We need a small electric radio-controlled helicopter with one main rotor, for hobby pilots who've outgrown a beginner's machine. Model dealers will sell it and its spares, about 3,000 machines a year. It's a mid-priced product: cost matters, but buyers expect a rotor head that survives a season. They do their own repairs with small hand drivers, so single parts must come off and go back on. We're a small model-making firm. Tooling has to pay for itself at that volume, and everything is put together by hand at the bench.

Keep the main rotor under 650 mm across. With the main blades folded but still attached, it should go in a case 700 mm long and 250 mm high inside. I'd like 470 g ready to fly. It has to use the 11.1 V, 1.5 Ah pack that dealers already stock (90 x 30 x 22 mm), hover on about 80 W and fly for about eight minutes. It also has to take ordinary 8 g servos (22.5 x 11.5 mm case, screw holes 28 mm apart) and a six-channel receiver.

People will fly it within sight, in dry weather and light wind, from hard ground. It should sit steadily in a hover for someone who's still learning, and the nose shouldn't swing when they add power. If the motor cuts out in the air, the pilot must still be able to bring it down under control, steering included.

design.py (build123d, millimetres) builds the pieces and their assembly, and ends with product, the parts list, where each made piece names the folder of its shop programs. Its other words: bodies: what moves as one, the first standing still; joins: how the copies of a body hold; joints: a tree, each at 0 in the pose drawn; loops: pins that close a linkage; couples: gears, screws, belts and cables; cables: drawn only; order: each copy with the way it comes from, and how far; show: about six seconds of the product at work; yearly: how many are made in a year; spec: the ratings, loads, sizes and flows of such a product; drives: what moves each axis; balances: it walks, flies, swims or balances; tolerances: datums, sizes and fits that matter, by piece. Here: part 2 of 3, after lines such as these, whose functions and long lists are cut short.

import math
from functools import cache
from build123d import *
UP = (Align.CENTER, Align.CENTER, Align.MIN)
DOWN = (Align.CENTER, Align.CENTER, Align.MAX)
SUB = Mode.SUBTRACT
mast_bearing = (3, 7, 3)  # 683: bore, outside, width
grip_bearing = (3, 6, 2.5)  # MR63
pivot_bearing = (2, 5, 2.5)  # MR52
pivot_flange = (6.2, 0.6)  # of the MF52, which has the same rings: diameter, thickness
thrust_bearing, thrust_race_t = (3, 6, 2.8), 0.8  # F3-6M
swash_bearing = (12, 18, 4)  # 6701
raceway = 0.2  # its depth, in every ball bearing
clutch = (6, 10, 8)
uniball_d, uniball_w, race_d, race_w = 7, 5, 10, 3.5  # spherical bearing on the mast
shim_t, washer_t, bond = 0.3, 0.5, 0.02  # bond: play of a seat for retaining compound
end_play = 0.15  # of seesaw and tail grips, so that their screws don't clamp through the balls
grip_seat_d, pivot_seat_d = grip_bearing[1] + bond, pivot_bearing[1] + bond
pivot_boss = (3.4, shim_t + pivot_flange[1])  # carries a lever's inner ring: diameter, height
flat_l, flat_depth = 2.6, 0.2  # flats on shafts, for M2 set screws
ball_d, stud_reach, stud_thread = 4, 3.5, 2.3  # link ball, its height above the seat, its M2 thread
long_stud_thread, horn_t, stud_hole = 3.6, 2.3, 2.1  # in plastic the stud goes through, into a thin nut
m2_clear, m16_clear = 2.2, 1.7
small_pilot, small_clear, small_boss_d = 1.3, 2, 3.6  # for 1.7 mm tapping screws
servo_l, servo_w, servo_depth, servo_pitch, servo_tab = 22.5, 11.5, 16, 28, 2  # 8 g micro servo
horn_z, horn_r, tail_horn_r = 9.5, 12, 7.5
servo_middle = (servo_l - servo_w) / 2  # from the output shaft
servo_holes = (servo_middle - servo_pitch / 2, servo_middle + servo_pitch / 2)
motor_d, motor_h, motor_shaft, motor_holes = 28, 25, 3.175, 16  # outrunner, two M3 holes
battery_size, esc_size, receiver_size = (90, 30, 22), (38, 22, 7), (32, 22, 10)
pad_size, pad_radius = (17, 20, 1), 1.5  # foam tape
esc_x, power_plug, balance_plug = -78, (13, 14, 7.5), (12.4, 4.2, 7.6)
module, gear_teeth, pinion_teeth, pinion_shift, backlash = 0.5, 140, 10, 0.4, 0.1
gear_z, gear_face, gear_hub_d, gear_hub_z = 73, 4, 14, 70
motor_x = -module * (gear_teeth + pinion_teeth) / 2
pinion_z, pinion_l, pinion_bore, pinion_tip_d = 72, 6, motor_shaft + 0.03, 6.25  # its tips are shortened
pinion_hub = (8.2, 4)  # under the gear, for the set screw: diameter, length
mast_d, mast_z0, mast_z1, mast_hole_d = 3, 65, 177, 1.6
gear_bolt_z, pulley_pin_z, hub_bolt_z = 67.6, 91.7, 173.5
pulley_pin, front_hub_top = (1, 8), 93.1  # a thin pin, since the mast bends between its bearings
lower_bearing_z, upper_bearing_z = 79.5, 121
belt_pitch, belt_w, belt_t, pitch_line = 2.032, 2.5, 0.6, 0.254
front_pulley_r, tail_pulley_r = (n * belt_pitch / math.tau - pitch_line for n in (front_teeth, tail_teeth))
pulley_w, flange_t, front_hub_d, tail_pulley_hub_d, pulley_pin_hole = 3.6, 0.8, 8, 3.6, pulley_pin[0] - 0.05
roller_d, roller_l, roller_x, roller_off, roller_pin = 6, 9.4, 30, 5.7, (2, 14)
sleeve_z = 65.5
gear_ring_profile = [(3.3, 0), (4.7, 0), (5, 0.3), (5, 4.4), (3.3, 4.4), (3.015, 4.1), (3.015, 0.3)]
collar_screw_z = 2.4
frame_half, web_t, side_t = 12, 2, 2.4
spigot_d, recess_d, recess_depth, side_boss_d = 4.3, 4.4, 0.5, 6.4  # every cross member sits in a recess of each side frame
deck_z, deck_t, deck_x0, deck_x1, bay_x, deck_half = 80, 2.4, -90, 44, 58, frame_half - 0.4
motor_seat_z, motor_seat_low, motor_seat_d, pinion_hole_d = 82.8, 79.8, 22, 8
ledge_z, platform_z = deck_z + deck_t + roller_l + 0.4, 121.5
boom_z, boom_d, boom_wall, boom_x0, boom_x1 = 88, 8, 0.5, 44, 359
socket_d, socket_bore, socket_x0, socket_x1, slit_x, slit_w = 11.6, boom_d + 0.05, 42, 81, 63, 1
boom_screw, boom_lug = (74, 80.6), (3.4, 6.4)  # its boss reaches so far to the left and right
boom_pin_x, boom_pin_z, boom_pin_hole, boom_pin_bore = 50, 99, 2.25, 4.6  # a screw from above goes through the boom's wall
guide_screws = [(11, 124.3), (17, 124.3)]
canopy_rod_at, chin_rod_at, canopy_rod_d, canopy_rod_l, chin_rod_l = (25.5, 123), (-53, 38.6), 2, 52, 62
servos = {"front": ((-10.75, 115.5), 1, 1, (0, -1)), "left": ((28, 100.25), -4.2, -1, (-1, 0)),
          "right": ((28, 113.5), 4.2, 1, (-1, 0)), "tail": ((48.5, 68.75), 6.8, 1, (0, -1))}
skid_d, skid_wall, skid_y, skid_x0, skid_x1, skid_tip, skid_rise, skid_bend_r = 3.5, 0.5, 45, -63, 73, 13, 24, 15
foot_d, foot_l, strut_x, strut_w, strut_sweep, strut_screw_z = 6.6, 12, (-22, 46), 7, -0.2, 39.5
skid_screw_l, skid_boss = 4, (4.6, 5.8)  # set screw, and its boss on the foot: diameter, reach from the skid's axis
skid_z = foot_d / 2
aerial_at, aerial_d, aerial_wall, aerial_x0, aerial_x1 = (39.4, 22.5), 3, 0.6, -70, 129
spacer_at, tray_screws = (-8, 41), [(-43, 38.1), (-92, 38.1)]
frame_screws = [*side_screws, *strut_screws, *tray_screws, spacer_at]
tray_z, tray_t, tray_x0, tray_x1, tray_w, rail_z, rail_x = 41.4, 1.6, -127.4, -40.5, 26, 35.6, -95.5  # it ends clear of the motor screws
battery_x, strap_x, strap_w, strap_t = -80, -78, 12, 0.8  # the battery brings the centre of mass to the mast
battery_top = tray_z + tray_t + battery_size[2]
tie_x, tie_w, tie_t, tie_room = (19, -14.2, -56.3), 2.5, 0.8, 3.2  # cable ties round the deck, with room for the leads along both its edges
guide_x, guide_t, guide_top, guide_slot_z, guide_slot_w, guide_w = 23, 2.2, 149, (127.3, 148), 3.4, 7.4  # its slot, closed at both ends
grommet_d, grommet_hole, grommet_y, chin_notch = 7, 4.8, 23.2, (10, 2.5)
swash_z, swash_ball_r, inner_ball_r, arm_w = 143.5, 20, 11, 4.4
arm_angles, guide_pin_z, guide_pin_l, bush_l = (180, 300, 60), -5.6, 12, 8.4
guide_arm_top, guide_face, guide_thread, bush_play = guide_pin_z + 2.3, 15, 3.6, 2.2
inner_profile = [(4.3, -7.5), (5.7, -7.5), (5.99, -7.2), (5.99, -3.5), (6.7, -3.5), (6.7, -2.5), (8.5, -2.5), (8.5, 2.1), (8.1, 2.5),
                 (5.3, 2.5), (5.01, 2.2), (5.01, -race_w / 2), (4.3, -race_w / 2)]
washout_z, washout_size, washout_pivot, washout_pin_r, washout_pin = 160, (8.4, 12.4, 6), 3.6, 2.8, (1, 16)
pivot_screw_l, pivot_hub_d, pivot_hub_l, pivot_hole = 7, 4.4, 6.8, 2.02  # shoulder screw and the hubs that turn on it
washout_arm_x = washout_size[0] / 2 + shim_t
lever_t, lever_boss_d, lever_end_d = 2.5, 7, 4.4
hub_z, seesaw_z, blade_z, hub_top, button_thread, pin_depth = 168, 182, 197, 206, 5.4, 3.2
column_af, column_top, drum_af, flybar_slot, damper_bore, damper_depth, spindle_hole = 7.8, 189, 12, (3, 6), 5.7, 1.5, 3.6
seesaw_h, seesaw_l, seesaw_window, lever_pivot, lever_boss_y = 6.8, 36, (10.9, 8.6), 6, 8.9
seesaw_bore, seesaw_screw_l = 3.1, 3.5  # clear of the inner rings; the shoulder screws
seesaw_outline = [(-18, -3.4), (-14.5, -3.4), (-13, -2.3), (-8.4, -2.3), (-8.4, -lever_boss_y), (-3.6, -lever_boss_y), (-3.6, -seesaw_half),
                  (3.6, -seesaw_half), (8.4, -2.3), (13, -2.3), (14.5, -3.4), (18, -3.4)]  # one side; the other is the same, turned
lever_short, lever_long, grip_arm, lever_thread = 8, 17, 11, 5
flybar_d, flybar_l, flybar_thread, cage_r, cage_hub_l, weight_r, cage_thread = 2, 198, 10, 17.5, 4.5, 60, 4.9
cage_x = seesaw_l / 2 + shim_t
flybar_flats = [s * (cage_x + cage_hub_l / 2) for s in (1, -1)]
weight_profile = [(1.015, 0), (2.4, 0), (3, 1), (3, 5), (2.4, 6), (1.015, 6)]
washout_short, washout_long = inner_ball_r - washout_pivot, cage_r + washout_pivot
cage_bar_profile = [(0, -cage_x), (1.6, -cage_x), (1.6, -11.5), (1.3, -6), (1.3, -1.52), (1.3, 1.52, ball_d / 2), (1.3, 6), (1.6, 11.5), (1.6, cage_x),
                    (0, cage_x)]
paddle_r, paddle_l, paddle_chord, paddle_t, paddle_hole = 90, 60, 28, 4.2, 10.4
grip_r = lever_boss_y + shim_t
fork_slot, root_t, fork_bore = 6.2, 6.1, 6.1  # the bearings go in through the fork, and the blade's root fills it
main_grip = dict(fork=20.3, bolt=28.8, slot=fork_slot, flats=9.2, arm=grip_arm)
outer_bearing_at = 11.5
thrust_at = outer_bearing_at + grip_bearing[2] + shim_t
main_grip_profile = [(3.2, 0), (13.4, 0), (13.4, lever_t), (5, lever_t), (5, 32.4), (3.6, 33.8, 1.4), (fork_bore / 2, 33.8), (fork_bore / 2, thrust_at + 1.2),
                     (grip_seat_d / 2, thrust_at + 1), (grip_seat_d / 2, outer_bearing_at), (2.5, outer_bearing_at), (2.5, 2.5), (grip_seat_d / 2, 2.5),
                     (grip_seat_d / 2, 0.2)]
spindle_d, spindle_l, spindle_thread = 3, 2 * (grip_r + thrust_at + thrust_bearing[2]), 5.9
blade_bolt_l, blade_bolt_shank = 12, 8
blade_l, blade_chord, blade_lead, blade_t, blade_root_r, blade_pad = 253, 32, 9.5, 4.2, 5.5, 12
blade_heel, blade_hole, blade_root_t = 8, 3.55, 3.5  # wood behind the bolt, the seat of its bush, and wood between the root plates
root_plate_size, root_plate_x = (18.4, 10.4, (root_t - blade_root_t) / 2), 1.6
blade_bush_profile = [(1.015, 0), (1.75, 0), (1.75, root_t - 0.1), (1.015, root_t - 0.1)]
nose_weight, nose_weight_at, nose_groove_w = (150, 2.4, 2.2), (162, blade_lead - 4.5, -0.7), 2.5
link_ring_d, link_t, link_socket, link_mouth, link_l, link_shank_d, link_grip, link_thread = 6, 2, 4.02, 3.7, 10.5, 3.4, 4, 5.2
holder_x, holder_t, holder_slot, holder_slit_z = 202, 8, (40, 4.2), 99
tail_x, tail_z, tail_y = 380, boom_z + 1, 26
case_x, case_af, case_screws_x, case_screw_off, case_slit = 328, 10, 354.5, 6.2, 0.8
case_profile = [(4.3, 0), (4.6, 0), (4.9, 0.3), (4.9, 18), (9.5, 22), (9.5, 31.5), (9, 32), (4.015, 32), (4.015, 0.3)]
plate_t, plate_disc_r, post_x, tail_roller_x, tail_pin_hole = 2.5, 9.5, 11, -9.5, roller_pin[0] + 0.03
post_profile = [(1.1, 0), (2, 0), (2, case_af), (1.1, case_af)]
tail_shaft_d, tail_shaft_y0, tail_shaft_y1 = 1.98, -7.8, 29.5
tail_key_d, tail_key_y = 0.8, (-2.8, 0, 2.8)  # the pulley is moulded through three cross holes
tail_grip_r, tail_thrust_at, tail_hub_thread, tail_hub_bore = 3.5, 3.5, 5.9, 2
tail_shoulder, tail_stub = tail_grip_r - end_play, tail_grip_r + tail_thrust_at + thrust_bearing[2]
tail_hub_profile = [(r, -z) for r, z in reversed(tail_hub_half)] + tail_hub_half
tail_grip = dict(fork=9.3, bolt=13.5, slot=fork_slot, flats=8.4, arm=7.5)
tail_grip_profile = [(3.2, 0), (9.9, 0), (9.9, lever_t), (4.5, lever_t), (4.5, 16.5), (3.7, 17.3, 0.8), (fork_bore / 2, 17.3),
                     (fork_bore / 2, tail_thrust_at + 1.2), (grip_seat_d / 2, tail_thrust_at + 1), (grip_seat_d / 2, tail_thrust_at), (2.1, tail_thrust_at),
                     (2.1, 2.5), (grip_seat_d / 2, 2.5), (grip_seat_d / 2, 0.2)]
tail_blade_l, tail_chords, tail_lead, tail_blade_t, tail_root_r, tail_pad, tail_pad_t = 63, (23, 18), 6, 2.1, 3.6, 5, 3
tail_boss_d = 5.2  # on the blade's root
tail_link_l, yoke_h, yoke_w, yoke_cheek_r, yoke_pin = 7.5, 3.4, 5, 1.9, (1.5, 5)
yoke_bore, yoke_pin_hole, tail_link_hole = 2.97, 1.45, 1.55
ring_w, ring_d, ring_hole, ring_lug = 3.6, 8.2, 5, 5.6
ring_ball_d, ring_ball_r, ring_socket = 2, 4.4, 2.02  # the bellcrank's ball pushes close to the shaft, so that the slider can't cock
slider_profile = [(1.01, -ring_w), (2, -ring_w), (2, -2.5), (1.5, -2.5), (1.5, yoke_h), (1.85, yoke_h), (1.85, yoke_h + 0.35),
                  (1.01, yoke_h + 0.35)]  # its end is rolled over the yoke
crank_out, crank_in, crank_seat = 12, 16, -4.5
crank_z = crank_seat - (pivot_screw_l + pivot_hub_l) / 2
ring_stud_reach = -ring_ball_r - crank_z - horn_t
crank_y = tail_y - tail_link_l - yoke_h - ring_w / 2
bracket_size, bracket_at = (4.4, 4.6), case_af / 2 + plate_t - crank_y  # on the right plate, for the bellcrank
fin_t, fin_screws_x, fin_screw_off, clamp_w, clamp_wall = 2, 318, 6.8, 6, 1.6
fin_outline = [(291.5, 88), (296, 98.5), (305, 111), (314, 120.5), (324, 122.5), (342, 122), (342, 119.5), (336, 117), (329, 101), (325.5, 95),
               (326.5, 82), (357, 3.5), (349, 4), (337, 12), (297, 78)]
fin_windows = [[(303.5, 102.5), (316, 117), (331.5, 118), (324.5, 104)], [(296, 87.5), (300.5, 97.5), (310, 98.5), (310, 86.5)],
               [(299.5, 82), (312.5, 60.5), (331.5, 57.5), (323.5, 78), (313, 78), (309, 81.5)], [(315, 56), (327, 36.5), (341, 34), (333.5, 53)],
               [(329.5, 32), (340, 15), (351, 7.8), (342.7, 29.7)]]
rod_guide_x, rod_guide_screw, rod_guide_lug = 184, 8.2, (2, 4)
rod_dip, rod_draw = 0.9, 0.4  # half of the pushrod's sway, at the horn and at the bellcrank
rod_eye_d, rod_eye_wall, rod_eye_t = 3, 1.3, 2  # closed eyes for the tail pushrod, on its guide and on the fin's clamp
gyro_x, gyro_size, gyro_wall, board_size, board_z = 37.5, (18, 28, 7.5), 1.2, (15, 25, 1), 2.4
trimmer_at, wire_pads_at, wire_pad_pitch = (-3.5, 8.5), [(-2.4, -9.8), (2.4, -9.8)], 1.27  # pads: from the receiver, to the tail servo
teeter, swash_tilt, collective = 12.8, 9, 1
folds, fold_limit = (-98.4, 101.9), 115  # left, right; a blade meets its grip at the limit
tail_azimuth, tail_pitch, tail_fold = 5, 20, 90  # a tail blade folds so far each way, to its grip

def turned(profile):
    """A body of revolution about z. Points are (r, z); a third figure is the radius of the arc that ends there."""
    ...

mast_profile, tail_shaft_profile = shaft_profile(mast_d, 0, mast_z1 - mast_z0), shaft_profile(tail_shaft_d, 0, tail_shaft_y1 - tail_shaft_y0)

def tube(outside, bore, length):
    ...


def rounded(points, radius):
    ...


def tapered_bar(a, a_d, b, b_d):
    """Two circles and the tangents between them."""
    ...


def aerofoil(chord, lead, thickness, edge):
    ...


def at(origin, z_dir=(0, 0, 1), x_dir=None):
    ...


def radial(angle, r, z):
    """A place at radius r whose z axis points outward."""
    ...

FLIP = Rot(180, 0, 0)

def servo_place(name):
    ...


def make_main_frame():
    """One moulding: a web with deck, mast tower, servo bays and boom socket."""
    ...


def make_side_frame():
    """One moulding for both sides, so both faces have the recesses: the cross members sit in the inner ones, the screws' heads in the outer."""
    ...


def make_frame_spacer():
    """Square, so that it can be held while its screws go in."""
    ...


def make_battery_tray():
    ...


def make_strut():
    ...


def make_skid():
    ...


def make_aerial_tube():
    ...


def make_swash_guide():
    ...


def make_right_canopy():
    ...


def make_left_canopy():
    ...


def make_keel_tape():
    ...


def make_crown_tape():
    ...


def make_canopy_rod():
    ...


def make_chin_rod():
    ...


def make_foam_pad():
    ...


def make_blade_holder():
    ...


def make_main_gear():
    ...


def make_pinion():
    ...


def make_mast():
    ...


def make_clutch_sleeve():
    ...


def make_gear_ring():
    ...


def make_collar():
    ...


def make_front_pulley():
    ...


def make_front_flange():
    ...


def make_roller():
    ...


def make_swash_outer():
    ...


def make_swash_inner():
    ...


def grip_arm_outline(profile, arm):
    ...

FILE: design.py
def grip(profile, fork, bolt, slot, flats, arm):
    """z points to the blade's tip, x to its leading edge; the bolt lies along y."""
    r = profile[3][0]
    with BuildPart() as body:
        add(turned(profile))
        with BuildSketch():
            add(grip_arm_outline(profile, arm))
        extrude(amount=2 * bolt, mode=Mode.INTERSECT)
        with Locations((0, 0, fork)):
            Box(3 * r, slot, bolt, align=UP, mode=SUB)
        with Locations(*[(0, s * (flats / 2 + 1), fork - 3) for s in (1, -1)]):
            Box(3 * r, 2, bolt, align=UP, mode=SUB)
        with Locations(radial(90, 0, bolt)):
            Hole(1.05)
        with Locations((arm, 0, 0)):
            Hole(1)
    return body.part


def make_main_grip():
    return grip(main_grip_profile, **main_grip)


def make_tail_grip():
    return grip(tail_grip_profile, **tail_grip)


def blade_plan():
    lead, trail = blade_lead + 1, blade_lead - blade_chord - 1
    with BuildSketch() as plan:
        with BuildLine():
            heel = ThreePointArc((blade_root_r - blade_heel, blade_root_r), (-blade_heel, 0), (blade_root_r - blade_heel, -blade_root_r))
            Polyline(heel @ 1, (12, -blade_root_r), (50, trail), (blade_l, trail), (blade_l, lead), (35, lead), (8, blade_root_r), heel @ 0)
        make_face()
        fillet(plan.vertices().filter_by(lambda v: v.X > blade_l - 1), 5)
    return plan.sketch


def blade_section():
    return aerofoil(blade_chord, blade_lead, blade_t, 0.8)


def make_main_blade():
    with BuildPart() as blade:
        with BuildSketch(Plane.YZ.offset(-blade_pad)):
            add(blade_section())
        extrude(amount=blade_l + 2 * blade_pad)
        with Locations(Pos(0, 0, blade_root_t / 2), FLIP * Pos(0, 0, blade_root_t / 2)):  # flats, for the root plates
            Box(2 * blade_pad, blade_chord, 1, align=UP, mode=SUB)
        with BuildSketch():
            add(blade_plan())
        extrude(amount=blade_t, both=True, mode=Mode.INTERSECT)
        Hole(blade_hole / 2)
        with BuildSketch(Plane.XY.offset(nose_weight_at[2])):
            with Locations(nose_weight_at[:2]):
                SlotCenterToCenter(nose_weight[0], nose_groove_w)
        extrude(amount=blade_t, mode=SUB)
    return blade.part


def make_nose_weight():
    with BuildPart() as bar:
        Box(*nose_weight)
    return bar.part


def make_root_plate():
    """Its bevel leads the blade into the fork."""
    with BuildPart() as plate:
        with BuildSketch():
            with Locations((root_plate_x, 0)):
                SlotOverall(*root_plate_size[:2])
        extrude(amount=root_plate_size[2])
        chamfer(plate.edges().group_by(Axis.Z)[-1], 0.5)
        Hole(blade_hole / 2)
    return plate.part


def make_blade_bush():
    return turned(blade_bush_profile)


def seesaw_plan(stock=0):
    """stock: what the levers' seats stand out by, before their bosses are cut."""
    side = [(x, y - stock * (y == -lever_boss_y)) for x, y in seesaw_outline]
    with BuildSketch() as plan:
        Polygon(*side, *[(-x, -y) for x, y in side], align=None)
        fillet(plan.vertices().filter_by(lambda v: abs(v.Y) == 2.3), 1.6)
    return plan.sketch


def make_seesaw():
    with BuildPart() as seesaw:
        with BuildSketch():
            add(seesaw_plan())
            SlotOverall(*seesaw_window, mode=SUB)
        extrude(amount=seesaw_h / 2, both=True)
        with Locations(radial(90, 0, 0)):
            Hole(pivot_seat_d / 2)
        with Locations(radial(0, 0, 0)):
            Hole(seesaw_bore / 2)
        with Locations(*[radial(a, seesaw_l / 2, 0) for a in (0, 180)]):
            Hole(pivot_seat_d / 2, pivot_bearing[2])
        with Locations(*[at((s * lever_pivot, s * (lever_boss_y + pivot_boss[1]), 0), (0, s, 0)) for s in (1, -1)]):
            Cylinder(pivot_boss[0] / 2, pivot_boss[1], align=DOWN)
            Hole(1, lever_thread)
    return seesaw.part


def cage_arm_outline():
    bar = tapered_bar((0, 0), lever_boss_d, (cage_r, 0), lever_end_d)
    with BuildSketch() as outline:
        with PolarLocations(0, 2):
            add(bar)
    return outline.sketch


def make_cage_arm():
    with BuildPart() as arm:
        with BuildSketch():
            add(cage_arm_outline())
        extrude(amount=lever_t)
        Cylinder(lever_boss_d / 2, cage_hub_l, align=UP)
        Hole(flybar_d / 2 + 0.015)
        with GridLocations(2 * cage_r, 0, 2, 1):
            Hole(1.05)
        with Locations(radial(90, 0, cage_hub_l / 2)):
            Cylinder(1, 4, align=UP, mode=SUB)
    return arm.part


def make_cage_bar():
    with BuildPart() as bar:
        add(turned(cage_bar_profile))
        with Locations(Pos(0, 0, cage_x), FLIP * Pos(0, 0, cage_x)):
            Hole(1, cage_thread)
    return bar.part


def make_flybar():
    with BuildPart() as rod:
        Cylinder(flybar_d / 2, flybar_l)
        with Locations(*[radial(90, flybar_d / 2 - flat_depth, z) for z in flybar_flats]):
            Box(flybar_d, flat_l, 1, align=UP, mode=SUB)
    return rod.part


def make_flybar_weight():
    with BuildPart() as weight:
        add(turned(weight_profile))
        with Locations(radial(90, 0, 3)):
            Cylinder(1, 4, align=UP, mode=SUB)
    return weight.part


def make_paddle():
    lead = paddle_chord / 4
    with BuildPart() as paddle:
        with BuildSketch(Plane.YZ):
            add(aerofoil(paddle_chord, lead, paddle_t, 0.8))
        extrude(amount=paddle_l)
        with BuildSketch():
            add(rounded([(0, lead + 1), (0, -8), (12, lead - paddle_chord - 1), (paddle_l, lead - paddle_chord - 1), (paddle_l, lead + 1)], 5))
        extrude(amount=paddle_t, both=True, mode=Mode.INTERSECT)
        with Locations(at((0, 0, 0), (-1, 0, 0))):
            Hole(1, paddle_hole)
    return paddle.part


# ======== Tail ========
def make_boom():
    """Its y points up."""
    with BuildPart() as boom:
        add(tube(boom_d, boom_d - 2 * boom_wall, boom_x1 - boom_x0))
        with Locations(radial(90, 0, boom_pin_x - boom_x0)):
            Cylinder(boom_pin_hole / 2, boom_d, align=UP, mode=SUB)
    return boom.part


def make_fin():
    with BuildPart() as fin:
        with BuildSketch(Plane.XZ):
            add(rounded(fin_outline, 1))
            for window in fin_windows:
                add(rounded(window, 1), mode=SUB)
            with Locations((fin_screws_x, boom_z)):
                with GridLocations(0, 2 * fin_screw_off, 1, 2):
                    Circle(small_clear / 2, mode=SUB)
        extrude(amount=fin_t / 2, both=True)
    return fin.part


def rod_eye(x, root):
    """An arm from this point of a clamp on the boom, with a closed eye round the tail pushrod."""
    middle = rod_passes(x)
    with BuildPart() as eye:
        with BuildSketch():
            add(tapered_bar(root, 4, middle, 3))
            with Locations(middle):
                Circle(rod_eye_d / 2 + rod_eye_wall)
                Circle(rod_eye_d / 2, mode=SUB)
        extrude(amount=rod_eye_t / 2, both=True)
    return eye.part


def make_fin_clamp():
    """A saddle that the fin's two screws draw onto the boom; its z is the boom's axis, its x points to the right side."""
    back = 0.6 - boom_d / 2
    with BuildPart() as clamp:
        with BuildSketch():
            Circle(boom_d / 2 + clamp_wall)
            with Locations((back, 0)):
                Rectangle(5, 2 * fin_screw_off + 4, align=(Align.MIN, Align.CENTER))
                Rectangle(5, 4 * boom_d, align=(Align.MAX, Align.CENTER), mode=SUB)
            Circle(boom_d / 2, mode=SUB)
            Rectangle(boom_d, boom_d, align=(Align.MAX, Align.CENTER), mode=SUB)
        extrude(amount=clamp_w / 2, both=True)
        add(rod_eye(fin_screws_x, (back + 2.5, -fin_screw_off - 1)))
        with Locations(*[at((0, s * fin_screw_off, 0), (1, 0, 0)) for s in (1, -1)]):
            Hole(small_pilot / 2)
    return clamp.part


def make_rod_guide():
    """A split ring with an eye for the tail pushrod; its x points to the right side, its y up."""
    with BuildPart() as guide:
        with BuildSketch():
            Circle(boom_d / 2 + clamp_wall)
            with Locations((-rod_guide_lug[0], 0)):
                Rectangle(sum(rod_guide_lug), rod_guide_screw + 2.6, align=Align.MIN)
            Rectangle(slit_w, 2 * rod_guide_screw, align=(Align.CENTER, Align.MIN), mode=SUB)
        extrude(amount=clamp_w / 2, both=True)
        add(rod_eye(rod_guide_x, (0, -2)))
        Hole(boom_d / 2)
        with Locations(at((0, rod_guide_screw, 0), (1, 0, 0))):
            Cylinder(small_pilot / 2, rod_guide_lug[1], align=UP, mode=SUB)
            Cylinder(small_clear / 2, rod_guide_lug[0], align=DOWN, mode=SUB)
    return guide.part


def make_tail_case():
    """Its z is the boom's axis, its x points to the right side and its y up."""
    with BuildPart() as case:
        add(turned(case_profile))
        Box(case_af, 30, 80, mode=Mode.INTERSECT)
        Box(case_slit, 12, 80, align=(Align.CENTER, Align.MAX, Align.CENTER), mode=SUB)
        with Locations(*[at((0, s * case_screw_off, case_screws_x - case_x), (1, 0, 0)) for s in (1, -1)]):
            Hole(m2_clear / 2)
    return case.part


plate_screws = [(case_screws_x - tail_x, boom_z - tail_z + s * case_screw_off) for s in (1, -1)] + [(post_x, 0)]
tail_roller = (tail_roller_x, boom_z - tail_z + roller_off)


def tail_plate_outline():
    """Seen from the left, about the tail shaft."""
    disc_x = case_screws_x - tail_x
    with BuildSketch() as outline:
        add(rounded([(disc_x, -4.5), (2, -4.5), (post_x + 3, -2.4), (post_x + 3, 2.4), (-2, 7.6), (disc_x, 7.6)], 2.2))
        with Locations((disc_x, boom_z - tail_z)):
            Circle(plate_disc_r)
        fillet(outline.vertices().filter_by(lambda v: disc_x + 3 < v.X < disc_x + plate_disc_r and abs(v.Y) > 4), 3)
    return outline.sketch


def tail_plate(screw_hole):
    with BuildPart() as plate:
        with BuildSketch():
            add(tail_plate_outline())
            Circle(pivot_seat_d / 2, mode=SUB)
            with Locations(*plate_screws):
                Circle(screw_hole / 2, mode=SUB)
            with Locations(tail_roller):
                Circle(tail_pin_hole / 2, mode=SUB)
        extrude(amount=plate_t)
    return plate.part


def make_left_tail_plate():
    return tail_plate(m2_clear)


def make_right_tail_plate():
    with BuildPart() as plate:
        add(tail_plate(2))
        with BuildSketch():  # bracket for the bellcrank
            with Locations((-crank_out, crank_seat)):
                RectangleRounded(*bracket_size, 0.5, align=(Align.CENTER, Align.MIN))
        extrude(amount=bracket_at - bracket_size[0] / 2)
        with Locations(at((-crank_out, 0, bracket_at), (0, 1, 0))):
            Hole(0.8)
    return plate.part


def make_tail_post():
    return turned(post_profile)


def make_tail_shaft():
    with BuildPart() as shaft:
        add(turned(tail_shaft_profile))
        with Locations(*[radial(0, 0, y - tail_shaft_y0) for y in tail_key_y]):
            Hole(tail_key_d / 2)
        with Locations(radial(0, tail_shaft_d / 2 - flat_depth, tail_y - tail_shaft_y0)):  # the hub's set screw stands between this flat's shoulders
            Box(tail_shaft_d, flat_l, 1, align=UP, mode=SUB)
    return shaft.part


def make_tail_hub():
    with BuildPart() as hub:
        add(turned(tail_hub_profile))
        with Locations(Pos(0, 0, tail_stub), FLIP * Pos(0, 0, tail_stub)):
            Hole(1, tail_hub_thread)
        with Locations(radial(90, 0, 0)):
            Hole(tail_hub_bore / 2)
        with Locations(radial(0, 0, 0)):
            Cylinder(1, 4, align=UP, mode=SUB)
    return hub.part


def make_tail_blade():
    with BuildPart() as blade:
        for x, chord in zip((tail_pad, tail_blade_l), tail_chords):
            with BuildSketch(Plane.YZ.offset(x)):
                add(aerofoil(chord, tail_lead, tail_blade_t * chord / tail_chords[0], 0.7))
        loft(ruled=True)
        with Locations((tail_pad, 0, 0)):
            Box(16, 20, tail_pad_t, align=(Align.MAX, Align.CENTER, Align.CENTER))
        with BuildSketch():
            add(rounded([(-tail_root_r, -tail_root_r), (4.7, -tail_root_r), (12.7, -19), (tail_blade_l, -19), (tail_blade_l, tail_lead + 1),
                         (11.7, tail_lead + 1), (3.7, tail_root_r), (-tail_root_r, tail_root_r)], tail_root_r - 0.1))
        extrude(amount=tail_blade_t, both=True, mode=Mode.INTERSECT)
        with Locations(Pos(0, 0, root_t / 2), FLIP * Pos(0, 0, root_t / 2)):  # the bosses' slopes lead it into the fork
            Cone(tail_boss_d / 2 + 0.5, tail_boss_d / 2, root_t / 2, align=DOWN)
        Hole(1.05)
    return blade.part


def make_slider():
    return turned(slider_profile)


def make_yoke(pin_hole=yoke_pin_hole):
    arm = tail_grip["arm"]
    with BuildPart() as yoke:
        with BuildSketch(Plane.XZ):
            Polygon((-arm, yoke_h), (-arm, yoke_h - yoke_cheek_r), (-2.4, 0.6), (2.4, 0.6), (arm, yoke_h - yoke_cheek_r), (arm, yoke_h), align=None)
            with Locations((arm, yoke_h), (-arm, yoke_h)):
                Circle(yoke_cheek_r)
        extrude(amount=yoke_w / 2, both=True)
        Cylinder(2.5, yoke_h, align=UP)
        with Locations((arm + 1, 0, 0), (-arm - 1, 0, 0)):
            Box(7, link_t + 0.2, 12, mode=SUB)
        Hole(yoke_bore / 2)
        with Locations(*[at((x, 0, yoke_h), (0, 1, 0)) for x in (arm, -arm)]):
            Hole(pin_hole / 2)
    return yoke.part


def make_pitch_ring():
    with BuildPart() as ring:
        with BuildSketch():
            Circle(ring_d / 2)
            Rectangle(ring_lug, 4.4, align=(Align.MIN, Align.CENTER))
        extrude(amount=ring_w / 2, both=True)
        Hole(ring_hole / 2)
        with Locations((0, 0, ring_w / 2)):
            Hole(grip_seat_d / 2, grip_bearing[2])
        with Locations(radial(0, 0, 0)):
            Cylinder(ring_socket / 2, ring_lug, align=UP, mode=SUB)
    return ring.part


def make_bellcrank():
    ends = [(crank_out, 0), (0, -crank_in)]
    with BuildPart() as crank:
        with BuildSketch():
            for end in ends:
                add(tapered_bar((0, 0), pivot_hub_d + 1.2, end, lever_end_d + 0.4))
            with Locations(*ends):
                Circle(stud_hole / 2, mode=SUB)
        extrude(amount=horn_t)
        with BuildSketch(Plane.XY.offset(horn_t)):
            Circle(pivot_hub_d / 2)
        extrude(amount=pivot_hub_l - horn_t, taper=1)
        Hole(pivot_hole / 2)
    return crank.part


# ======== Gyro ========
def gyro_body():
    with BuildPart() as body:
        with BuildSketch(Plane.XY.offset(gyro_size[2])):
            RectangleRounded(*gyro_size[:2], 2)
        extrude(amount=-gyro_size[2], taper=1)
    return body.part


def make_gyro_case():
    length, width, height = gyro_size
    with BuildPart() as case:
        add(gyro_body())
        with BuildSketch(Plane.XY.offset(height)):
            RectangleRounded(length - 2 * gyro_wall, width - 2 * gyro_wall, 1)
        extrude(amount=gyro_wall - height, taper=1, mode=SUB)
        with BuildSketch(Plane.XY.offset(gyro_wall)):  # ledges under the board's ends
            with GridLocations(0, board_size[1] - 0.6, 1, 2):
                Rectangle(10, 1.6)
        extrude(amount=board_z - gyro_wall)
        with BuildSketch(Plane.XZ):  # notch in which the lid grips the leads
            with Locations((0, height)):
                Polygon((-5, 0.1), (-4.8, -0.9), (4.8, -0.9), (5, 0.1), align=None)
        extrude(amount=width, mode=SUB)
    return case.part


def make_gyro_lid():
    length, width, _ = gyro_size
    with BuildPart() as lid:
        with BuildSketch():
            RectangleRounded(length, width, 2)
        extrude(amount=gyro_wall)
        with BuildSketch():  # ribs that set it in the case
            with GridLocations(length - 3 * gyro_wall - 0.2, 0, 2, 1):
                Rectangle(gyro_wall, width - 2 * gyro_wall - 1.2)
        extrude(amount=-1.2)
        with Locations(trimmer_at):
            Hole(1.5)
    return lid.part


def make_gyro_board():
    with BuildPart() as board:
        with BuildSketch():
            RectangleRounded(*board_size[:2], 1)
        extrude(amount=board_size[2])
    return board.part


# ======== Bought parts ========
def hex_socket(across, top, depth):
    with BuildPart() as room:
        with BuildSketch(Plane.XY.offset(top)):
            RegularPolygon(across / 2, 6, major_radius=False)
        extrude(amount=-depth)
    return room.part


def shank(d, length):
    return [(0, -length), (0.38 * d, -length), (d / 2, 0.12 * d - length), (d / 2, 0)]


@cache
def make_cap_screw(d, length):
    head = {1.6: 1.5, 2: 1.9}[d]
    with BuildPart() as screw:
        add(turned([*shank(d, length), (head, 0), (head, 0.9 * d), (head - 0.12, d), (0, d)]))
        add(hex_socket(1.5, d, 0.55 * d), mode=SUB)
    return screw.part


def make_motor_screw():
    with BuildPart() as screw:
        add(turned([*shank(3, 6), (2.85, 0), (2.85, 0.25), (1.4, 1.65, 2.6), (0, 1.65)]))
        add(hex_socket(2, 1.65, 1.1), mode=SUB)
    return screw.part


@cache
def make_set_screw(length):
    with BuildPart() as screw:
        add(turned([*shank(2, length), (0, 0)]))
        add(hex_socket(0.9, 0, 0.39 * length), mode=SUB)
    return screw.part


@cache
def make_tapping_screw(d, length):
    head, high = 0.95 * d, 0.83 * d
    with BuildPart() as screw:
        add(turned([(0, -length), (0.09 * d, -length), (d / 2, 0.8 * d - length), (d / 2, 0), (head, 0), (head, 0.58 * high), (0.65 * d, high), (0, high)]))
        with Locations(Pos(0, 0, high), Pos(0, 0, high) * Rot(0, 0, 90)):
            Box(1.1 * d, 0.24 * d, 0.55 * high, align=DOWN, mode=SUB)
    return screw.part


@cache
def make_shoulder_screw(length):
    """Shoulder 2 mm, thread M1.6; the origin is where the shoulder seats."""
    with BuildPart() as screw:
        add(turned([*shank(1.6, lever_t), (1, 0), (1, length), (1.8, length), (1.8, length + 1.5), (0, length + 1.5)]))
        add(hex_socket(1.3, length + 1.5, 1), mode=SUB)
    return screw.part


def make_blade_bolt():
    """Its shank is plain as far as the fork's far cheek."""
    return make_cap_screw(2, blade_bolt_l)


def make_lock_nut():
    with BuildPart() as nut:
        with BuildSketch():
            RegularPolygon(2, 6, major_radius=False)
        extrude(amount=1.6)
        with Locations((0, 0, 1.6)):
            Cone(1.9, 1.6, 0.6, align=UP)
        Hole(1)
    return nut.part


def make_thin_nut():
    with BuildPart() as nut:
        with BuildSketch():
            RegularPolygon(2, 6, major_radius=False)
            Circle(1, mode=SUB)
        extrude(amount=1)
    return nut.part


def make_ball_stud(thread):
    neck = 0.9
    rise = math.sqrt(ball_d**2 / 4 - neck**2)
    with BuildPart() as stud:
        add(turned([*shank(2, thread), (1.6, 0), (1.6, 0.5), (neck, 1), (neck, stud_reach - rise),
                    (neck, stud_reach + rise, ball_d / 2), (0, stud_reach + rise)]))
        add(hex_socket(1.3, stud_reach + rise, 1.3), mode=SUB)
    return stud.part


def make_ring_stud():
    """A small ball on a tapered neck, with a hexagon to drive it."""
    neck, hexagon = 0.65, 1.6
    rise = math.sqrt(ring_ball_d**2 / 4 - neck**2)
    with BuildPart() as stud:
        add(turned([*shank(2, long_stud_thread), (1.2, 0), (1.2, hexagon), (neck, ring_stud_reach - rise), (neck, ring_stud_reach + rise, ring_ball_d / 2),
                    (0, ring_stud_reach + rise)]))
        with BuildSketch():
            RegularPolygon(1.6, 6, major_radius=False)
        extrude(amount=hexagon)
    return stud.part


def make_dowel(d, length):
    return turned([(0, 0), (0.4 * d, 0), (d / 2, 0.1 * d), (d / 2, length - 0.1 * d), (0.4 * d, length), (0, length)])


def ring_wall(bore, outside):
    return 0.65 if outside - bore > 3.5 else 0.45


def make_inner_ring(bore, outside, width):
    r, rim = bore / 2, bore / 2 + ring_wall(bore, outside)
    half = [(r, 0.1), (r + 0.1, 0), (rim, 0), (rim, width / 3), (rim - raceway, width / 3)]
    return turned(half + [(x, width - z) for x, z in reversed(half)])


def make_outer_ring(bore, outside, width):
    shield, rim, back = bore / 2 + ring_wall(bore, outside) + 0.05, outside / 2 - ring_wall(bore, outside), width / 10
    half = [(shield - raceway, width / 3 + 0.02), (shield, width / 3 + 0.02), (shield, back), (rim, back), (rim, 0), (outside / 2 - 0.1, 0), (outside / 2, 0.1)]
    return turned(half + [(r, width - z) for r, z in reversed(half)])


def make_flanged_ring():
    """The outer ring of an MF52, its flange at the top."""
    with BuildPart() as ring:
        add(make_outer_ring(*pivot_bearing))
        with Locations((0, 0, pivot_bearing[2] - pivot_flange[1])):
            add(tube(pivot_flange[0], pivot_bearing[1] - 0.4, pivot_flange[1]))
    return ring.part


def make_housing_race():
    bore, outside, width = thrust_bearing
    balls, top = (bore + outside) / 4, width - thrust_race_t + raceway - 0.02
    return turned([(bore / 2 + 0.1, 0), (outside / 2, 0), (outside / 2, thrust_race_t), (balls + 0.4, thrust_race_t), (balls + 0.4, top), (balls - 0.4, top),
                   (balls - 0.4, thrust_race_t), (bore / 2 + 0.1, thrust_race_t)])


def make_shaft_race():
    bore, outside, width = thrust_bearing
    balls, low = (bore + outside) / 4, width - thrust_race_t
    return turned([(bore / 2, low), (balls - 0.42, low), (balls - 0.42, low + raceway), (balls + 0.42, low + raceway), (balls + 0.42, low),
                   (outside / 2 - 0.1, low), (outside / 2 - 0.1, width), (bore / 2, width)])


def make_uniball():
    with BuildPart() as ball:
        Sphere(uniball_d / 2)
        Box(uniball_d, uniball_d, uniball_w, mode=Mode.INTERSECT)
        Hole(mast_d / 2 + 0.02)
    return ball.part


def make_uniball_race():
    with BuildPart() as race:
        Cylinder(race_d / 2, race_w)
        Sphere(uniball_d / 2 + 0.02, mode=SUB)
    return race.part


def make_damper():
    with BuildPart() as ring:
        Torus((spindle_d + 1.5) / 2, 0.75)
    return ring.part


def make_grommet():
    return turned([(0.85, -1.6), (grommet_d / 2, -1.6), (grommet_d / 2, -0.4), (grommet_hole / 2, -0.4), (grommet_hole / 2, 0.4), (grommet_d / 2, 0.4),
                   (grommet_d / 2, 1.6), (0.85, 1.6)])


def make_motor_stator():
    with BuildPart() as stator:
        add(turned([(1.7, 0), (motor_d / 2 - 1, 0), (motor_d / 2, 1), (motor_d / 2, 4.5), (4, 4.5), (4, 20), (1.7, 20)]))
        with BuildSketch(Plane.XY.offset(7)):  # nine wound poles
            Circle(11.2)
            with PolarLocations(9.2, 9):
                Rectangle(4.4, 1.2, mode=SUB)
            Circle(3, mode=SUB)
        extrude(amount=12)
        with GridLocations(0, motor_holes, 1, 2):
            Hole(1.5, 4.5)
    return stator.part


def make_motor_rotor():
    r, low = motor_shaft / 2, pinion_z - pinion_hub[1] - motor_seat_z
    with BuildPart() as bell:
        add(turned([(0, low), (r - 0.3, low), (r, low + 0.3), (r, 20.1), (11.5, 21), (11.5, 5), (motor_d / 2, 5), (motor_d / 2, motor_h - 3),
                    (10, motor_h - 0.8), (3, motor_h), (0, motor_h)]))
        with Locations((0, 0, motor_h)):
            with PolarLocations(7.5, 5):
                Hole(2.4, 5)
    return bell.part


def make_servo_case():
    """The tabs seat on z = 0, and the output shaft is the z axis."""
    with BuildPart() as case:
        with BuildSketch(Plane.XY.offset(-servo_depth)):
            with Locations((servo_middle, 0)):
                RectangleRounded(servo_l, servo_w, 0.8)
        extrude(amount=servo_depth + 5)
        with BuildSketch():
            with Locations((servo_middle, 0)):
                RectangleRounded(servo_pitch + 4, servo_w - 2, 1)
            with Locations(*[(x, 0) for x in servo_holes]):
                Circle(small_clear / 2, mode=SUB)
        extrude(amount=servo_tab)
        Cylinder(4, horn_z - 1, align=UP)
        with Locations((0, 0, horn_z)):
            Hole(2, 5)
    return case.part


def make_servo_horn():
    with BuildPart() as horn:
        with BuildSketch(Plane.XY.offset(horn_z)):
            add(tapered_bar((0, 0), 6.6, (horn_r, 0), lever_end_d))
            with Locations((horn_r, 0), (tail_horn_r, 0)):
                Circle(stud_hole / 2, mode=SUB)
        extrude(amount=horn_t)
        with Locations((0, 0, horn_z)):
            Cylinder(1.95, 4.8, align=DOWN)
            Cylinder(1.6, horn_t + 0.8, align=UP)
    return horn.part


def make_pack(size, radius):
    """A battery or a controller in its shrink sleeve."""
    with BuildPart() as pack:
        Box(*size, align=UP)
        fillet(pack.edges(), radius)
    return pack.part


def make_receiver():
    with BuildPart() as receiver:
        add(make_pack(receiver_size, 1))
        with Locations((receiver_size[0] / 2 - 5.5, 0, receiver_size[2])):  # six three-pin sockets, 3 mm pitch
            with GridLocations(0, 3, 1, 6):
                Box(7.86, 2.56, 7, align=DOWN, mode=SUB)
    return receiver.part


def make_servo_plug():
    with BuildPart() as plug:
        Box(7.9, 2.6, 14, align=UP)
        chamfer(plug.edges().filter_by(Axis.Z).group_by(Axis.Y)[0], 0.6)  # its key
    return plug.part


def make_servo_socket():
    with BuildPart() as shroud:
        Box(9.9, 4.6, 14, align=UP)
        with Locations((0, 0, 14)):
            Box(7.86, 2.56, 7, align=DOWN, mode=SUB)
    return shroud.part


def make_power_plug(male):
    """One half of a polarised T plug; the halves meet on x = 0."""
    length, width, height = power_plug
    with BuildPart() as plug:
        Box(length, width, height, align=(Align.MIN if male else Align.MAX, Align.CENTER, Align.MIN))
        for y, blade in ((-3.2, (4, 1.2)), (3.2, (1.2, 4))):
            with Locations((0, y, height / 2)):
                Box(7, *(size + 0.04 * male for size in blade), align=(Align.MAX, Align.CENTER, Align.CENTER), mode=Mode.ADD if male else SUB)
    return plug.part


def make_balance_plug():
    with BuildPart() as plug:
        Box(*balance_plug, align=UP)
        with Locations((0, balance_plug[1] / 2, 0)):  # its two keys
            with GridLocations(7.5, 0, 2, 1):
                Box(1, 1.4, balance_plug[2], align=UP)
    return plug.part


def band(inside, width, thickness):
    with BuildPart() as loop:
        with BuildSketch(Plane.YZ):
            RectangleRounded(inside[0] + 2 * thickness, inside[1] + 2 * thickness, thickness)
            Rectangle(*inside, mode=SUB)
        extrude(amount=width / 2, both=True)
    return loop.part


def make_battery_strap():
    return band((battery_size[1], battery_top - rail_z), strap_w, strap_t)


def make_cable_tie():
    with BuildPart() as tie:
        add(band((2 * (deck_half + tie_room), deck_t), tie_w, tie_t))
        with Locations((0, deck_half + tie_room + tie_t, 0)):  # its head
            Box(tie_w + 1, 3, deck_t + 2 * tie_t, align=(Align.CENTER, Align.MIN, Align.CENTER))
    return tie.part


def belt_run(offset, pulley_r, roller):
    """One face of the belt from a pulley at the origin, round the back of a roller: where it leaves the one, meets the other and runs straight."""
    roller, bend_r = Vector(roller), roller_d / 2 + belt_t
    normal = roller.normalized().rotate(Axis.Z, math.degrees(math.acos((pulley_r + bend_r) / roller.length)))
    half_way = (normal + Vector(0, 1)).normalized()
    return [normal * (pulley_r + offset), *(roller - way * (bend_r - offset) for way in (normal, half_way, Vector(0, 1)))]


def belt_wrap(pulley_r, roller, both):
    """The belt round one pulley, with a roller on both sides or on the upper one."""
    with BuildSketch() as wrap:
        with BuildLine():
            ends = []
            for offset in (0, belt_t):
                upper = belt_run(offset, pulley_r, roller)
                lower = [Vector(p.X, -p.Y) for p in upper] if both else [Vector(0, -pulley_r - offset), Vector(roller[0], -pulley_r - offset)]
                ThreePointArc(upper[0], (-pulley_r - offset, 0), lower[0])
                for run in (upper, lower):
                    Line(*run[:2])
                    if len(run) > 2:
                        ThreePointArc(*run[1:])
                ends.append((upper[-1], lower[-1]))
            for a, b in zip(*ends):
                Line(a, b)
        make_face()
    return wrap.sketch

def make_belt():
    """Flat round the front pulley, a quarter twist inside the boom, upright round the tail pulley."""
    strand, x1 = roller_off - roller_d / 2 - belt_t / 2, tail_x + tail_roller_x
    with BuildPart() as belt:
        with BuildSketch(Plane.XY.offset(boom_z)):
            add(belt_wrap(front_pulley_r, (roller_x, roller_off), True))
        extrude(amount=belt_w / 2, both=True)
        with BuildSketch(Plane((tail_x, 0, tail_z), x_dir=(-1, 0, 0), z_dir=(0, 1, 0))):
            add(belt_wrap(tail_pulley_r, (-tail_roller[0], tail_roller[1]), False))
        extrude(amount=belt_w / 2, both=True)
        for start, end in ((strand, strand), (-strand, tail_z - boom_z - tail_pulley_r - belt_t / 2)):
            for u in (k / 8 for k in range(9)):
                with BuildSketch(Plane.YZ.offset(roller_x + u * (x1 - roller_x))):
                    with Locations(((1 - u) * start, boom_z + u * end)):
                        Rectangle(belt_t, belt_w, rotation=90 * u)
            loft()
    return belt.part


def spot(place, x=0, y=0, z=0):
    return (place * Pos(x, y, z)).position


def z_axis(place):
    return spot(place, z=1) - place.position


def ball(stud):
    return spot(stud, z=stud_reach)


def swung(pivot, point, target, length):
    """The pivot, turned about its z until a link of this length reaches from its point to the target."""
    p, t = Vector(point), (pivot.inverse() * Pos(target)).position
    r, big_r = math.hypot(p.X, p.Y), math.hypot(t.X, t.Y)
    apart = math.acos((r**2 + big_r**2 + (p.Z - t.Z) ** 2 - length**2) / (2 * r * big_r))
    angles = [math.remainder(math.atan2(t.Y, t.X) - math.atan2(p.Y, p.X) + s * apart, math.tau) for s in (1, -1)]
    return pivot * Rot(0, 0, math.degrees(min(angles, key=abs)))


def link_place(stud, other):
    """A link's ring on a ball, its shank toward the other ball, as square to the stud as it can lie."""
    along = (ball(other) - ball(stud)).normalized()
    return at(ball(stud), z_axis(stud) - along * along.dot(z_axis(stud)), along)


def rod_place(stud, other):
    return at((ball(stud) + ball(other)) / 2, ball(other) - ball(stud))


def span(stud, other):
    return (ball(other) - ball(stud)).length


halves = (Rot(0, 0, 0), Rot(0, 0, 180))  # left, right
level_swash = Pos(0, 0, swash_z)
swash = level_swash * Rot(0, swash_tilt, 0)
seesaw = Pos(0, 0, seesaw_z) * Rot(0, teeter, 0)
servo_studs = [swash * radial(a, swash_ball_r - stud_reach, 0) for a in arm_angles]
mixing_studs = [swash * radial(a, inner_ball_r - stud_reach, 0) for a in (0, 180)]
driver_studs = [swash * radial(a, inner_ball_r - stud_reach, 0) for a in (90, 270)]
guide_pin = swash * radial(0, guide_face, guide_pin_z)
guide_point = guide_pin.position + z_axis(guide_pin) * ((guide_x - guide_pin.position.X) / z_axis(guide_pin).X)

# Link lengths follow from the level head: levers square to their links
lever_seat = at((-lever_pivot, -grip_r, 0), (0, -1, 0), (1, 0, 0))
long_seat, short_seat = Pos(lever_long, 0, 0) * FLIP, Pos(-lever_short, 0, 0) * FLIP
grip_seat, arm_seat = at((0, -grip_r, blade_z), (0, -1, 0), (-1, 0, 0)), Pos(grip_arm, 0, 0) * FLIP
level_lever = Pos(0, 0, seesaw_z) * lever_seat
mixing_rod_l = round(span(level_swash * radial(0, inner_ball_r - stud_reach, 0), level_lever * long_seat), 1)
grip_link_l = round(span(level_lever * short_seat, grip_seat * Rot(0, 0, -collective) * arm_seat), 1)
levers = [swung(seesaw * h * lever_seat, ball(long_seat), ball(s), mixing_rod_l) for h, s in zip(halves, mixing_studs)]
long_studs, short_studs = [p * long_seat for p in levers], [p * short_seat for p in levers]
grips = [swung(h * grip_seat, ball(arm_seat), ball(s), grip_link_l) for h, s in zip(halves, short_studs)]
grip_studs = [p * arm_seat for p in grips]
blades = [p * at((0, 0, main_grip["bolt"]), (0, 1, 0), (0, 0, 1)) * Rot(0, 0, f) for p, f in zip(grips, folds)]

washout_arms = [h * at((washout_arm_x, washout_pivot, washout_z), (1, 0, 0), (0, -1, 0)) for h in halves]
washout_studs = [p * Pos(washout_long, 0, 0) * FLIP for p in washout_arms]
washout_pivots = [p * Pos(-washout_short, 0, 0) * FLIP for p in washout_arms]
washout_links = [h * at((0, inner_ball_r, swash_z), (0, -1, 0), (1, 0, 0)) for h in halves]
cage_bars = [seesaw * h * at((0, -cage_r, 0), (1, 0, 0)) for h in halves]
cage_balls = [p * Pos(0, 0, -stud_reach) for p in cage_bars]
cage_link_l = span(washout_studs[0], cage_balls[0])
flybar_ends = [seesaw * h * at((0, 0, 0), (1, 0, 0), (0, 1, 0)) for h in halves]  # z runs out along the rod, y up
paddles = [seesaw * h * Pos(paddle_r, 0, 0) * FLIP for h in halves]

tail = Pos(tail_x, 0, tail_z) * Rot(0, tail_azimuth, 0)
tail_axis = tail * at((0, 0, 0), (0, 1, 0), (1, 0, 0))  # z runs out along the shaft
tail_halves = (tail, tail * Rot(0, 180, 0))  # upper, lower
tail_grips = [h * Pos(0, tail_y, tail_grip_r) * Rot(0, 0, -tail_pitch) for h in tail_halves]
tail_studs = [p * Pos(tail_grip["arm"], 0, 0) * FLIP for p in tail_grips]
tail_blades = [p * at((0, 0, tail_grip["bolt"]), (0, 1, 0), (0, 0, 1)) for p in tail_grips]
yoke_pin_y = ball(tail_studs[0]).Y - math.sqrt(tail_link_l**2 - (tail_grip["arm"] * (1 - math.cos(math.radians(tail_pitch)))) ** 2)
yoke_pins = [h * Pos(tail_grip["arm"], yoke_pin_y, 0) for h in tail_halves]
tail_links = [at(ball(s), z_axis(s), p.position - ball(s)) for s, p in zip(tail_studs, yoke_pins)]
slider = tail_axis * Pos(0, 0, yoke_pin_y - yoke_h)
ring_y = yoke_pin_y - yoke_h - ring_w / 2
crank_angle = math.asin((ring_y - crank_y) / crank_out)
ring_swing = math.atan(crank_out * (1 - math.cos(crank_angle)) / ring_ball_r)
pitch_ring = at((tail_x, ring_y, tail_z), (0, 1, 0), (-math.sin(ring_swing), 0, -math.cos(ring_swing)))
crank_screw = Pos(tail_x - crank_out, crank_y, tail_z + crank_seat) * FLIP
level_crank = Pos(tail_x - crank_out, crank_y, tail_z + crank_z)
crank = level_crank * Rot(0, 0, math.degrees(crank_angle))
crank_stud, ring_stud = crank * Pos(0, -crank_in, 0) * FLIP, crank * Pos(crank_out, 0, horn_t)
left_plate, right_plate = (at((tail_x, y, tail_z), (0, -1, 0), (1, 0, 0)) for y in (-case_af / 2, case_af / 2 + plate_t))

# Servos: the horn's way at centre stick, its ball's seat, and the ball that it drives
outer_seat = Pos(horn_r, 0, horn_z + horn_t)
horn_ways = {"front": (-1, 0, 0), "left": (-1, 0, 0), "right": (-1, 0, 0), "tail": (0, 0, 1)}
horn_seats = {"front": Pos(horn_r, 0, horn_z) * FLIP, "left": outer_seat, "right": outer_seat, "tail": Pos(tail_horn_r, 0, horn_z + horn_t)}
driven = dict(zip(servos, [*servo_studs, crank_stud]))
driven_level = dict(zip(servos, [*(level_swash * radial(a, swash_ball_r - stud_reach, 0) for a in arm_angles), level_crank * Pos(0, -crank_in, 0) * FLIP]))
level_horns = {n: at(servo_place(n).position, z_axis(servo_place(n)), horn_ways[n]) for n in servos}
rod_l = {n: round(span(level_horns[n] * horn_seats[n], driven_level[n]), 1) for n in servos}
horns = {n: swung(level_horns[n], ball(horn_seats[n]), ball(driven[n]), rod_l[n]) for n in servos}
horn_studs = {n: horns[n] * horn_seats[n] for n in servos}
rod_start, rod_end = ball(level_horns["tail"] * horn_seats["tail"]), ball(driven_level["tail"])
rods = [*((horn_studs[n], driven[n]) for n in servos), *zip(mixing_studs, long_studs)]  # front, left, right, tail, two mixing rods


def rod_passes(x):
    """Where the tail pushrod passes this station, from the boom's axis: the middle of its sway as the horn dips and the bellcrank draws in."""
    u = (x - rod_start.X) / (rod_end.X - rod_start.X)
    level = rod_start + (rod_end - rod_start) * u
    return round(level.Y + rod_draw * u, 1), round(level.Z - boom_z - rod_dip * (1 - u), 1)


# ---- Places of the bearings and fasteners ----
mast_bearings = [Pos(0, 0, lower_bearing_z), Pos(0, 0, upper_bearing_z)]
grip_bearings = [p * Pos(0, 0, z) for p in grips for z in (0, outer_bearing_at)]
grip_thrusts = [p * Pos(0, 0, thrust_at) for p in grips]
seesaw_screws = [h * at((0, -column_af / 2, seesaw_z), (0, -1, 0)) for h in halves]
seesaw_bearings = [p * Pos(0, 0, seesaw_screw_l - end_play / 2 - pivot_bearing[2]) for p in seesaw_screws]
lever_bearings, washout_bearings = ([p * Pos(0, 0, pivot_flange[1]) for p in arms] for arms in (levers, washout_arms))  # flange outside, under the screw's head
flybar_bearings = [p * Pos(0, 0, seesaw_l / 2 - pivot_bearing[2]) for p in flybar_ends]
tail_shaft_bearings = [at((tail_x, s * (case_af / 2 + pivot_bearing[2] - pivot_flange[1]), tail_z), (0, -s, 0)) for s in (-1, 1)]  # flange inside
tail_thrusts = [p * Pos(0, 0, tail_thrust_at) for p in tail_grips]
on_bearing, under_bearing = Pos(0, 0, pivot_bearing[2]), Pos(0, 0, -shim_t)
cage_arms = [p * Pos(0, 0, cage_x) for p in flybar_ends]
weights = [p * Pos(0, 0, weight_r - 3) for p in flybar_ends]
spindle_washers, tail_washers = ([p * Pos(0, 0, thrust_bearing[2]) for p in thrusts] for thrusts in (grip_thrusts, tail_thrusts))
root_plates = [p * side * Pos(0, 0, blade_root_t / 2) for p in blades for side in (Pos(), FLIP)]
rollers = [*(Pos(roller_x, s * roller_off, (deck_z + deck_t + ledge_z) / 2) for s in (-1, 1)), left_plate * Pos(*tail_roller, -case_af / 2)]
roller_pins = [*(Pos(roller_x, s * roller_off, deck_z + 0.1) for s in (-1, 1)), right_plate * Pos(*tail_roller, 0)]
tail_hub = tail * Pos(0, tail_y, 0)
side_y = frame_half + side_t - recess_depth
gyro = Pos(gyro_x, 0, platform_z + pad_size[2])
shelf_x = deck_x0 + receiver_size[0] / 2
receiver = Pos(shelf_x, 0, deck_z + deck_t + pad_size[2])
esc = Pos(esc_x, 0, deck_z - pad_size[2] - esc_size[2])
power_plugs = at((-85, 16.2, 60), (0, 1, 0), (-1, 0, 0))
tail_plugs, balance_end = at((72, 12, 30), (0, -1, 0), (0, 0, 1)), at((76, 0, 11), (-1, 0, 0), (0, 1, 0))
plugs = [receiver * Pos(receiver_size[0] / 2 - 5.5, y, receiver_size[2] - 7) for y in (-7.5, -4.5, -1.5, 1.5, 4.5)]
screws = {  # each by its name: where its head bears, z pointing out
    "Frame screw": [at((x, s * side_y, z), (0, s, 0)) for s in (-1, 1) for x, z in frame_screws],
    "Boom screw": [at((boom_screw[0], -boom_lug[0], boom_screw[1]), (0, -1, 0))],
    "Boom pin screw": [Pos(boom_pin_x, 0, boom_pin_z)],
    "Servo screw": [servo_place(n) * Pos(x, 0, servo_tab) for n in servos for x in servo_holes],
    "Guide screw": [at((x, -web_t / 2 - 1.8, z), (0, -1, 0)) for x, z in guide_screws],
    "Fin screw": [at((fin_screws_x, -boom_d / 2 - fin_t, boom_z + s * fin_screw_off), (0, -1, 0)) for s in (1, -1)],
    "Rod guide screw": [at((rod_guide_x, -rod_guide_lug[0], boom_z + rod_guide_screw), (0, -1, 0))],
    "Motor screw": [Pos(motor_x, s * motor_holes / 2, motor_seat_low) * FLIP for s in (-1, 1)],
    "Gear bolt": [radial(270, gear_ring_profile[2][0], gear_bolt_z)],
    "Hub bolt": [radial(270, column_af / 2, hub_bolt_z)],
    "Button screw": [Pos(0, 0, hub_top + 1)],
    "Seesaw screw": seesaw_screws,
    "Lever screw": [p * on_bearing for p in lever_bearings],
    "Washout screw": [p * on_bearing for p in washout_bearings],
    "Cage screw": [p * Pos(x, 0, lever_t) for p in cage_arms for x in (cage_r, -cage_r)],
    "Spindle screw": [p * Pos(0, 0, washer_t) for p in spindle_washers],
    "Blade bolt": [p * radial(270, main_grip["flats"] / 2, main_grip["bolt"]) for p in grips],
    "Blade nut": [p * radial(90, main_grip["flats"] / 2, main_grip["bolt"]) for p in grips],
    "Tail case screw": [left_plate * Pos(x, y, plate_t) for x, y in plate_screws],
    "Tail grip screw": [p * Pos(0, 0, washer_t) for p in tail_washers],
    "Tail blade bolt": [p * radial(270, tail_grip["flats"] / 2, tail_grip["bolt"]) for p in tail_grips],
    "Tail blade nut": [p * radial(90, tail_grip["flats"] / 2, tail_grip["bolt"]) for p in tail_grips],
    "Collar set screw": [radial(270, mast_d / 2 + 2.5, upper_bearing_z + mast_bearing[2] + collar_screw_z)],
    "Cage set screw": [p * radial(90, flybar_d / 2 - flat_depth + 2.5, cage_hub_l / 2) for p in cage_arms],
    "Weight set screw": [p * radial(90, flybar_d / 2 + 2, 3) for p in weights],
    "Tail set screw": [tail_hub * radial(0, tail_shaft_d / 2 - flat_depth + 2.5, 0)],
    "Pinion set screw": [Pos(motor_x, 0, pinion_z) * radial(180, motor_shaft / 2 + 2.5, -pinion_hub[1] / 2)],
    "Skid set screw": [at((x, s * (skid_y + skid_d / 2 + skid_screw_l), skid_z), (0, s, 0)) for s in (-1, 1) for x in strut_x],
    "Washout pivot": washout_pivots, "Bellcrank pivot": [crank_screw], "Guide pin": [guide_pin],
    "Horn stud": list(horn_studs.values()), "Swash stud": servo_studs, "Mixing stud": mixing_studs, "Driver stud": driver_studs,
    "Long lever stud": long_studs, "Short lever stud": short_studs, "Grip stud": grip_studs, "Washout stud": washout_studs,
    "Tail grip stud": tail_studs, "Ring stud": [ring_stud], "Bellcrank stud": [crank_stud],
    "Stud nut": [p * Pos(0, 0, -horn_t) * FLIP for p in (*horn_studs.values(), crank_stud, ring_stud)],
}


def placed(places, piece):
    return [place * piece for place in places]


if __name__ == "__main__":
    stud, long_stud, small_screw, lock_nut = make_ball_stud(stud_thread), make_ball_stud(long_stud_thread), make_tapping_screw(1.7, 6), make_lock_nut()
    pivot_inner, pivot_outer, shim = make_inner_ring(*pivot_bearing), make_outer_ring(*pivot_bearing), tube(3, 2.05, shim_t)
    flanged_outer, shaft_race, housing_race, washer = make_flanged_ring(), make_shaft_race(), make_housing_race(), tube(5, 2.1, washer_t)
    assembly = Compound(children=[
        # Frame and landing gear
        make_main_frame(),  # Main frame-1
        *placed([Pos(0, s * (frame_half + side_t / 2), 0) for s in (-1, 1)], make_side_frame()),  # Side frame
        at((spacer_at[0], 0, spacer_at[1]), (0, 1, 0)) * make_frame_spacer(),  # Frame spacer-1
        make_battery_tray(),  # Battery tray-1
        *placed([Pos(x, 0, 0) for x in strut_x], make_strut()),  # Strut
        *placed([Pos(0, s * skid_y, skid_z) for s in (-1, 1)], make_skid()),  # Skid
        *placed(screws["Skid set screw"], make_set_screw(skid_screw_l)),  # Skid set screw
        at((aerial_x0, -aerial_at[0], aerial_at[1]), (1, 0, 0)) * make_aerial_tube(),  # Aerial tube-1
        make_swash_guide(),  # Swashplate guide-1
        make_left_canopy(),  # Left canopy-1
        make_right_canopy(),  # Right canopy-1
        make_keel_tape(),  # Keel tape-1
        make_crown_tape(),  # Crown tape-1
        at((canopy_rod_at[0], 0, canopy_rod_at[1]), (0, 1, 0)) * make_canopy_rod(),  # Canopy rod-1
        at((chin_rod_at[0], 0, chin_rod_at[1]), (0, 1, 0)) * make_chin_rod(),  # Chin rod-1
        *placed([at((canopy_rod_at[0], s * grommet_y, canopy_rod_at[1]), (0, 1, 0)) for s in (-1, 1)], make_grommet()),  # Grommet
        at((holder_x, 0, 0), (1, 0, 0), (0, 1, 0)) * make_blade_holder(),  # Blade holder-1
        *placed(screws["Frame screw"], make_tapping_screw(2.2, 9.5)),  # Frame screw
        *placed(screws["Boom screw"], make_tapping_screw(2.2, 9.5)),  # Boom screw
        *placed(screws["Boom pin screw"], make_tapping_screw(2.2, 9.5)),  # Boom pin screw
        *placed(screws["Guide screw"], small_screw),  # Guide screw
        # Electrics
        Pos(battery_x, 0, tray_z + tray_t) * make_pack(battery_size, 2.5),  # Battery-1
        Pos(strap_x, 0, (rail_z + battery_top) / 2) * make_battery_strap(),  # Battery strap-1
        *placed([Pos(x, 0, deck_z + deck_t / 2) for x in tie_x], make_cable_tie()),  # Cable tie
        esc * make_pack(esc_size, 2),  # Speed controller-1
        receiver * make_receiver(),  # Receiver-1
        *placed([*plugs, tail_plugs * Pos(0, 0, 7)], make_servo_plug()),  # Servo plug
        tail_plugs * make_servo_socket(),  # Servo socket-1
        power_plugs * make_power_plug(True),  # Controller plug-1
        power_plugs * make_power_plug(False),  # Battery socket-1
        balance_end * make_balance_plug(),  # Balance plug-1
        *placed([esc * Pos(0, 0, esc_size[2]), receiver * Pos(0, 0, -pad_size[2]), gyro * Pos(0, 0, -pad_size[2])], make_foam_pad()),  # Foam pad
        gyro * make_gyro_case(),  # Gyro case-1
        gyro * Pos(0, 0, board_z) * make_gyro_board(),  # Gyro board-1
        gyro * Pos(0, 0, gyro_size[2]) * make_gyro_lid(),  # Gyro lid-1
        *placed(map(servo_place, servos), make_servo_case()),  # Servo case
        *placed(horns.values(), make_servo_horn()),  # Servo horn
        *placed(screws["Servo screw"], small_screw),  # Servo screw
        *placed(screws["Horn stud"], long_stud),  # Horn stud
        *placed(screws["Stud nut"], make_thin_nut()),  # Stud nut
        # Main drive
        Pos(motor_x, 0, motor_seat_z) * make_motor_stator(),  # Motor stator-1
        Pos(motor_x, 0, motor_seat_z) * make_motor_rotor(),  # Motor rotor-1
        *placed(screws["Motor screw"], make_motor_screw()),  # Motor screw
        Pos(motor_x, 0, pinion_z) * make_pinion(),  # Pinion-1
        *placed(screws["Pinion set screw"], make_set_screw(2.5)),  # Pinion set screw
        Pos(0, 0, gear_z + gear_face / 2) * Rot(0, 0, 180 / gear_teeth) * make_main_gear(),  # Main gear-1
        Pos(0, 0, gear_hub_z) * tube(clutch[1], clutch[0], clutch[2]),  # Roller clutch-1
        Pos(0, 0, sleeve_z) * make_clutch_sleeve(),  # Clutch sleeve-1
        Pos(0, 0, sleeve_z) * make_gear_ring(),  # Gear ring-1
        *placed(screws["Gear bolt"], make_cap_screw(1.6, 10)),  # Gear bolt
        Pos(0, 0, mast_z0) * make_mast(),  # Mast-1
        *placed(mast_bearings, make_inner_ring(*mast_bearing)),  # Mast bearing inner
        *placed(mast_bearings, make_outer_ring(*mast_bearing)),  # Mast bearing outer
        mast_bearings[1] * Pos(0, 0, mast_bearing[2]) * make_collar(),  # Collar-1
        *placed(screws["Collar set screw"], make_set_screw(2.5)),  # Collar set screw
        Pos(0, 0, boom_z - pulley_w / 2) * make_front_pulley(),  # Front pulley-1
        Pos(0, 0, boom_z + pulley_w / 2) * make_front_flange(),  # Front flange-1
        radial(90, -pulley_pin[1] / 2, pulley_pin_z) * make_dowel(*pulley_pin),  # Pulley pin-1
        *placed(rollers, make_roller()),  # Roller
        *placed(roller_pins, make_dowel(*roller_pin)),  # Roller pin
        make_belt(),  # Belt-1
        # Swashplate
        level_swash * make_uniball(),  # Swash ball-1
        swash * make_uniball_race(),  # Swash race-1
        swash * make_swash_inner(),  # Swash inner ring-1
        swash * make_swash_outer(),  # Swash outer ring-1
        swash * Pos(0, 0, inner_profile[0][1]) * make_inner_ring(*swash_bearing),  # Swash bearing inner-1
        swash * Pos(0, 0, inner_profile[0][1]) * make_outer_ring(*swash_bearing),  # Swash bearing outer-1
        *placed(screws["Swash stud"], stud),  # Swash stud
        *placed(screws["Mixing stud"], stud),  # Mixing stud
        *placed(screws["Driver stud"], stud),  # Driver stud
        guide_pin * make_shoulder_screw(guide_pin_l),  # Guide pin-1
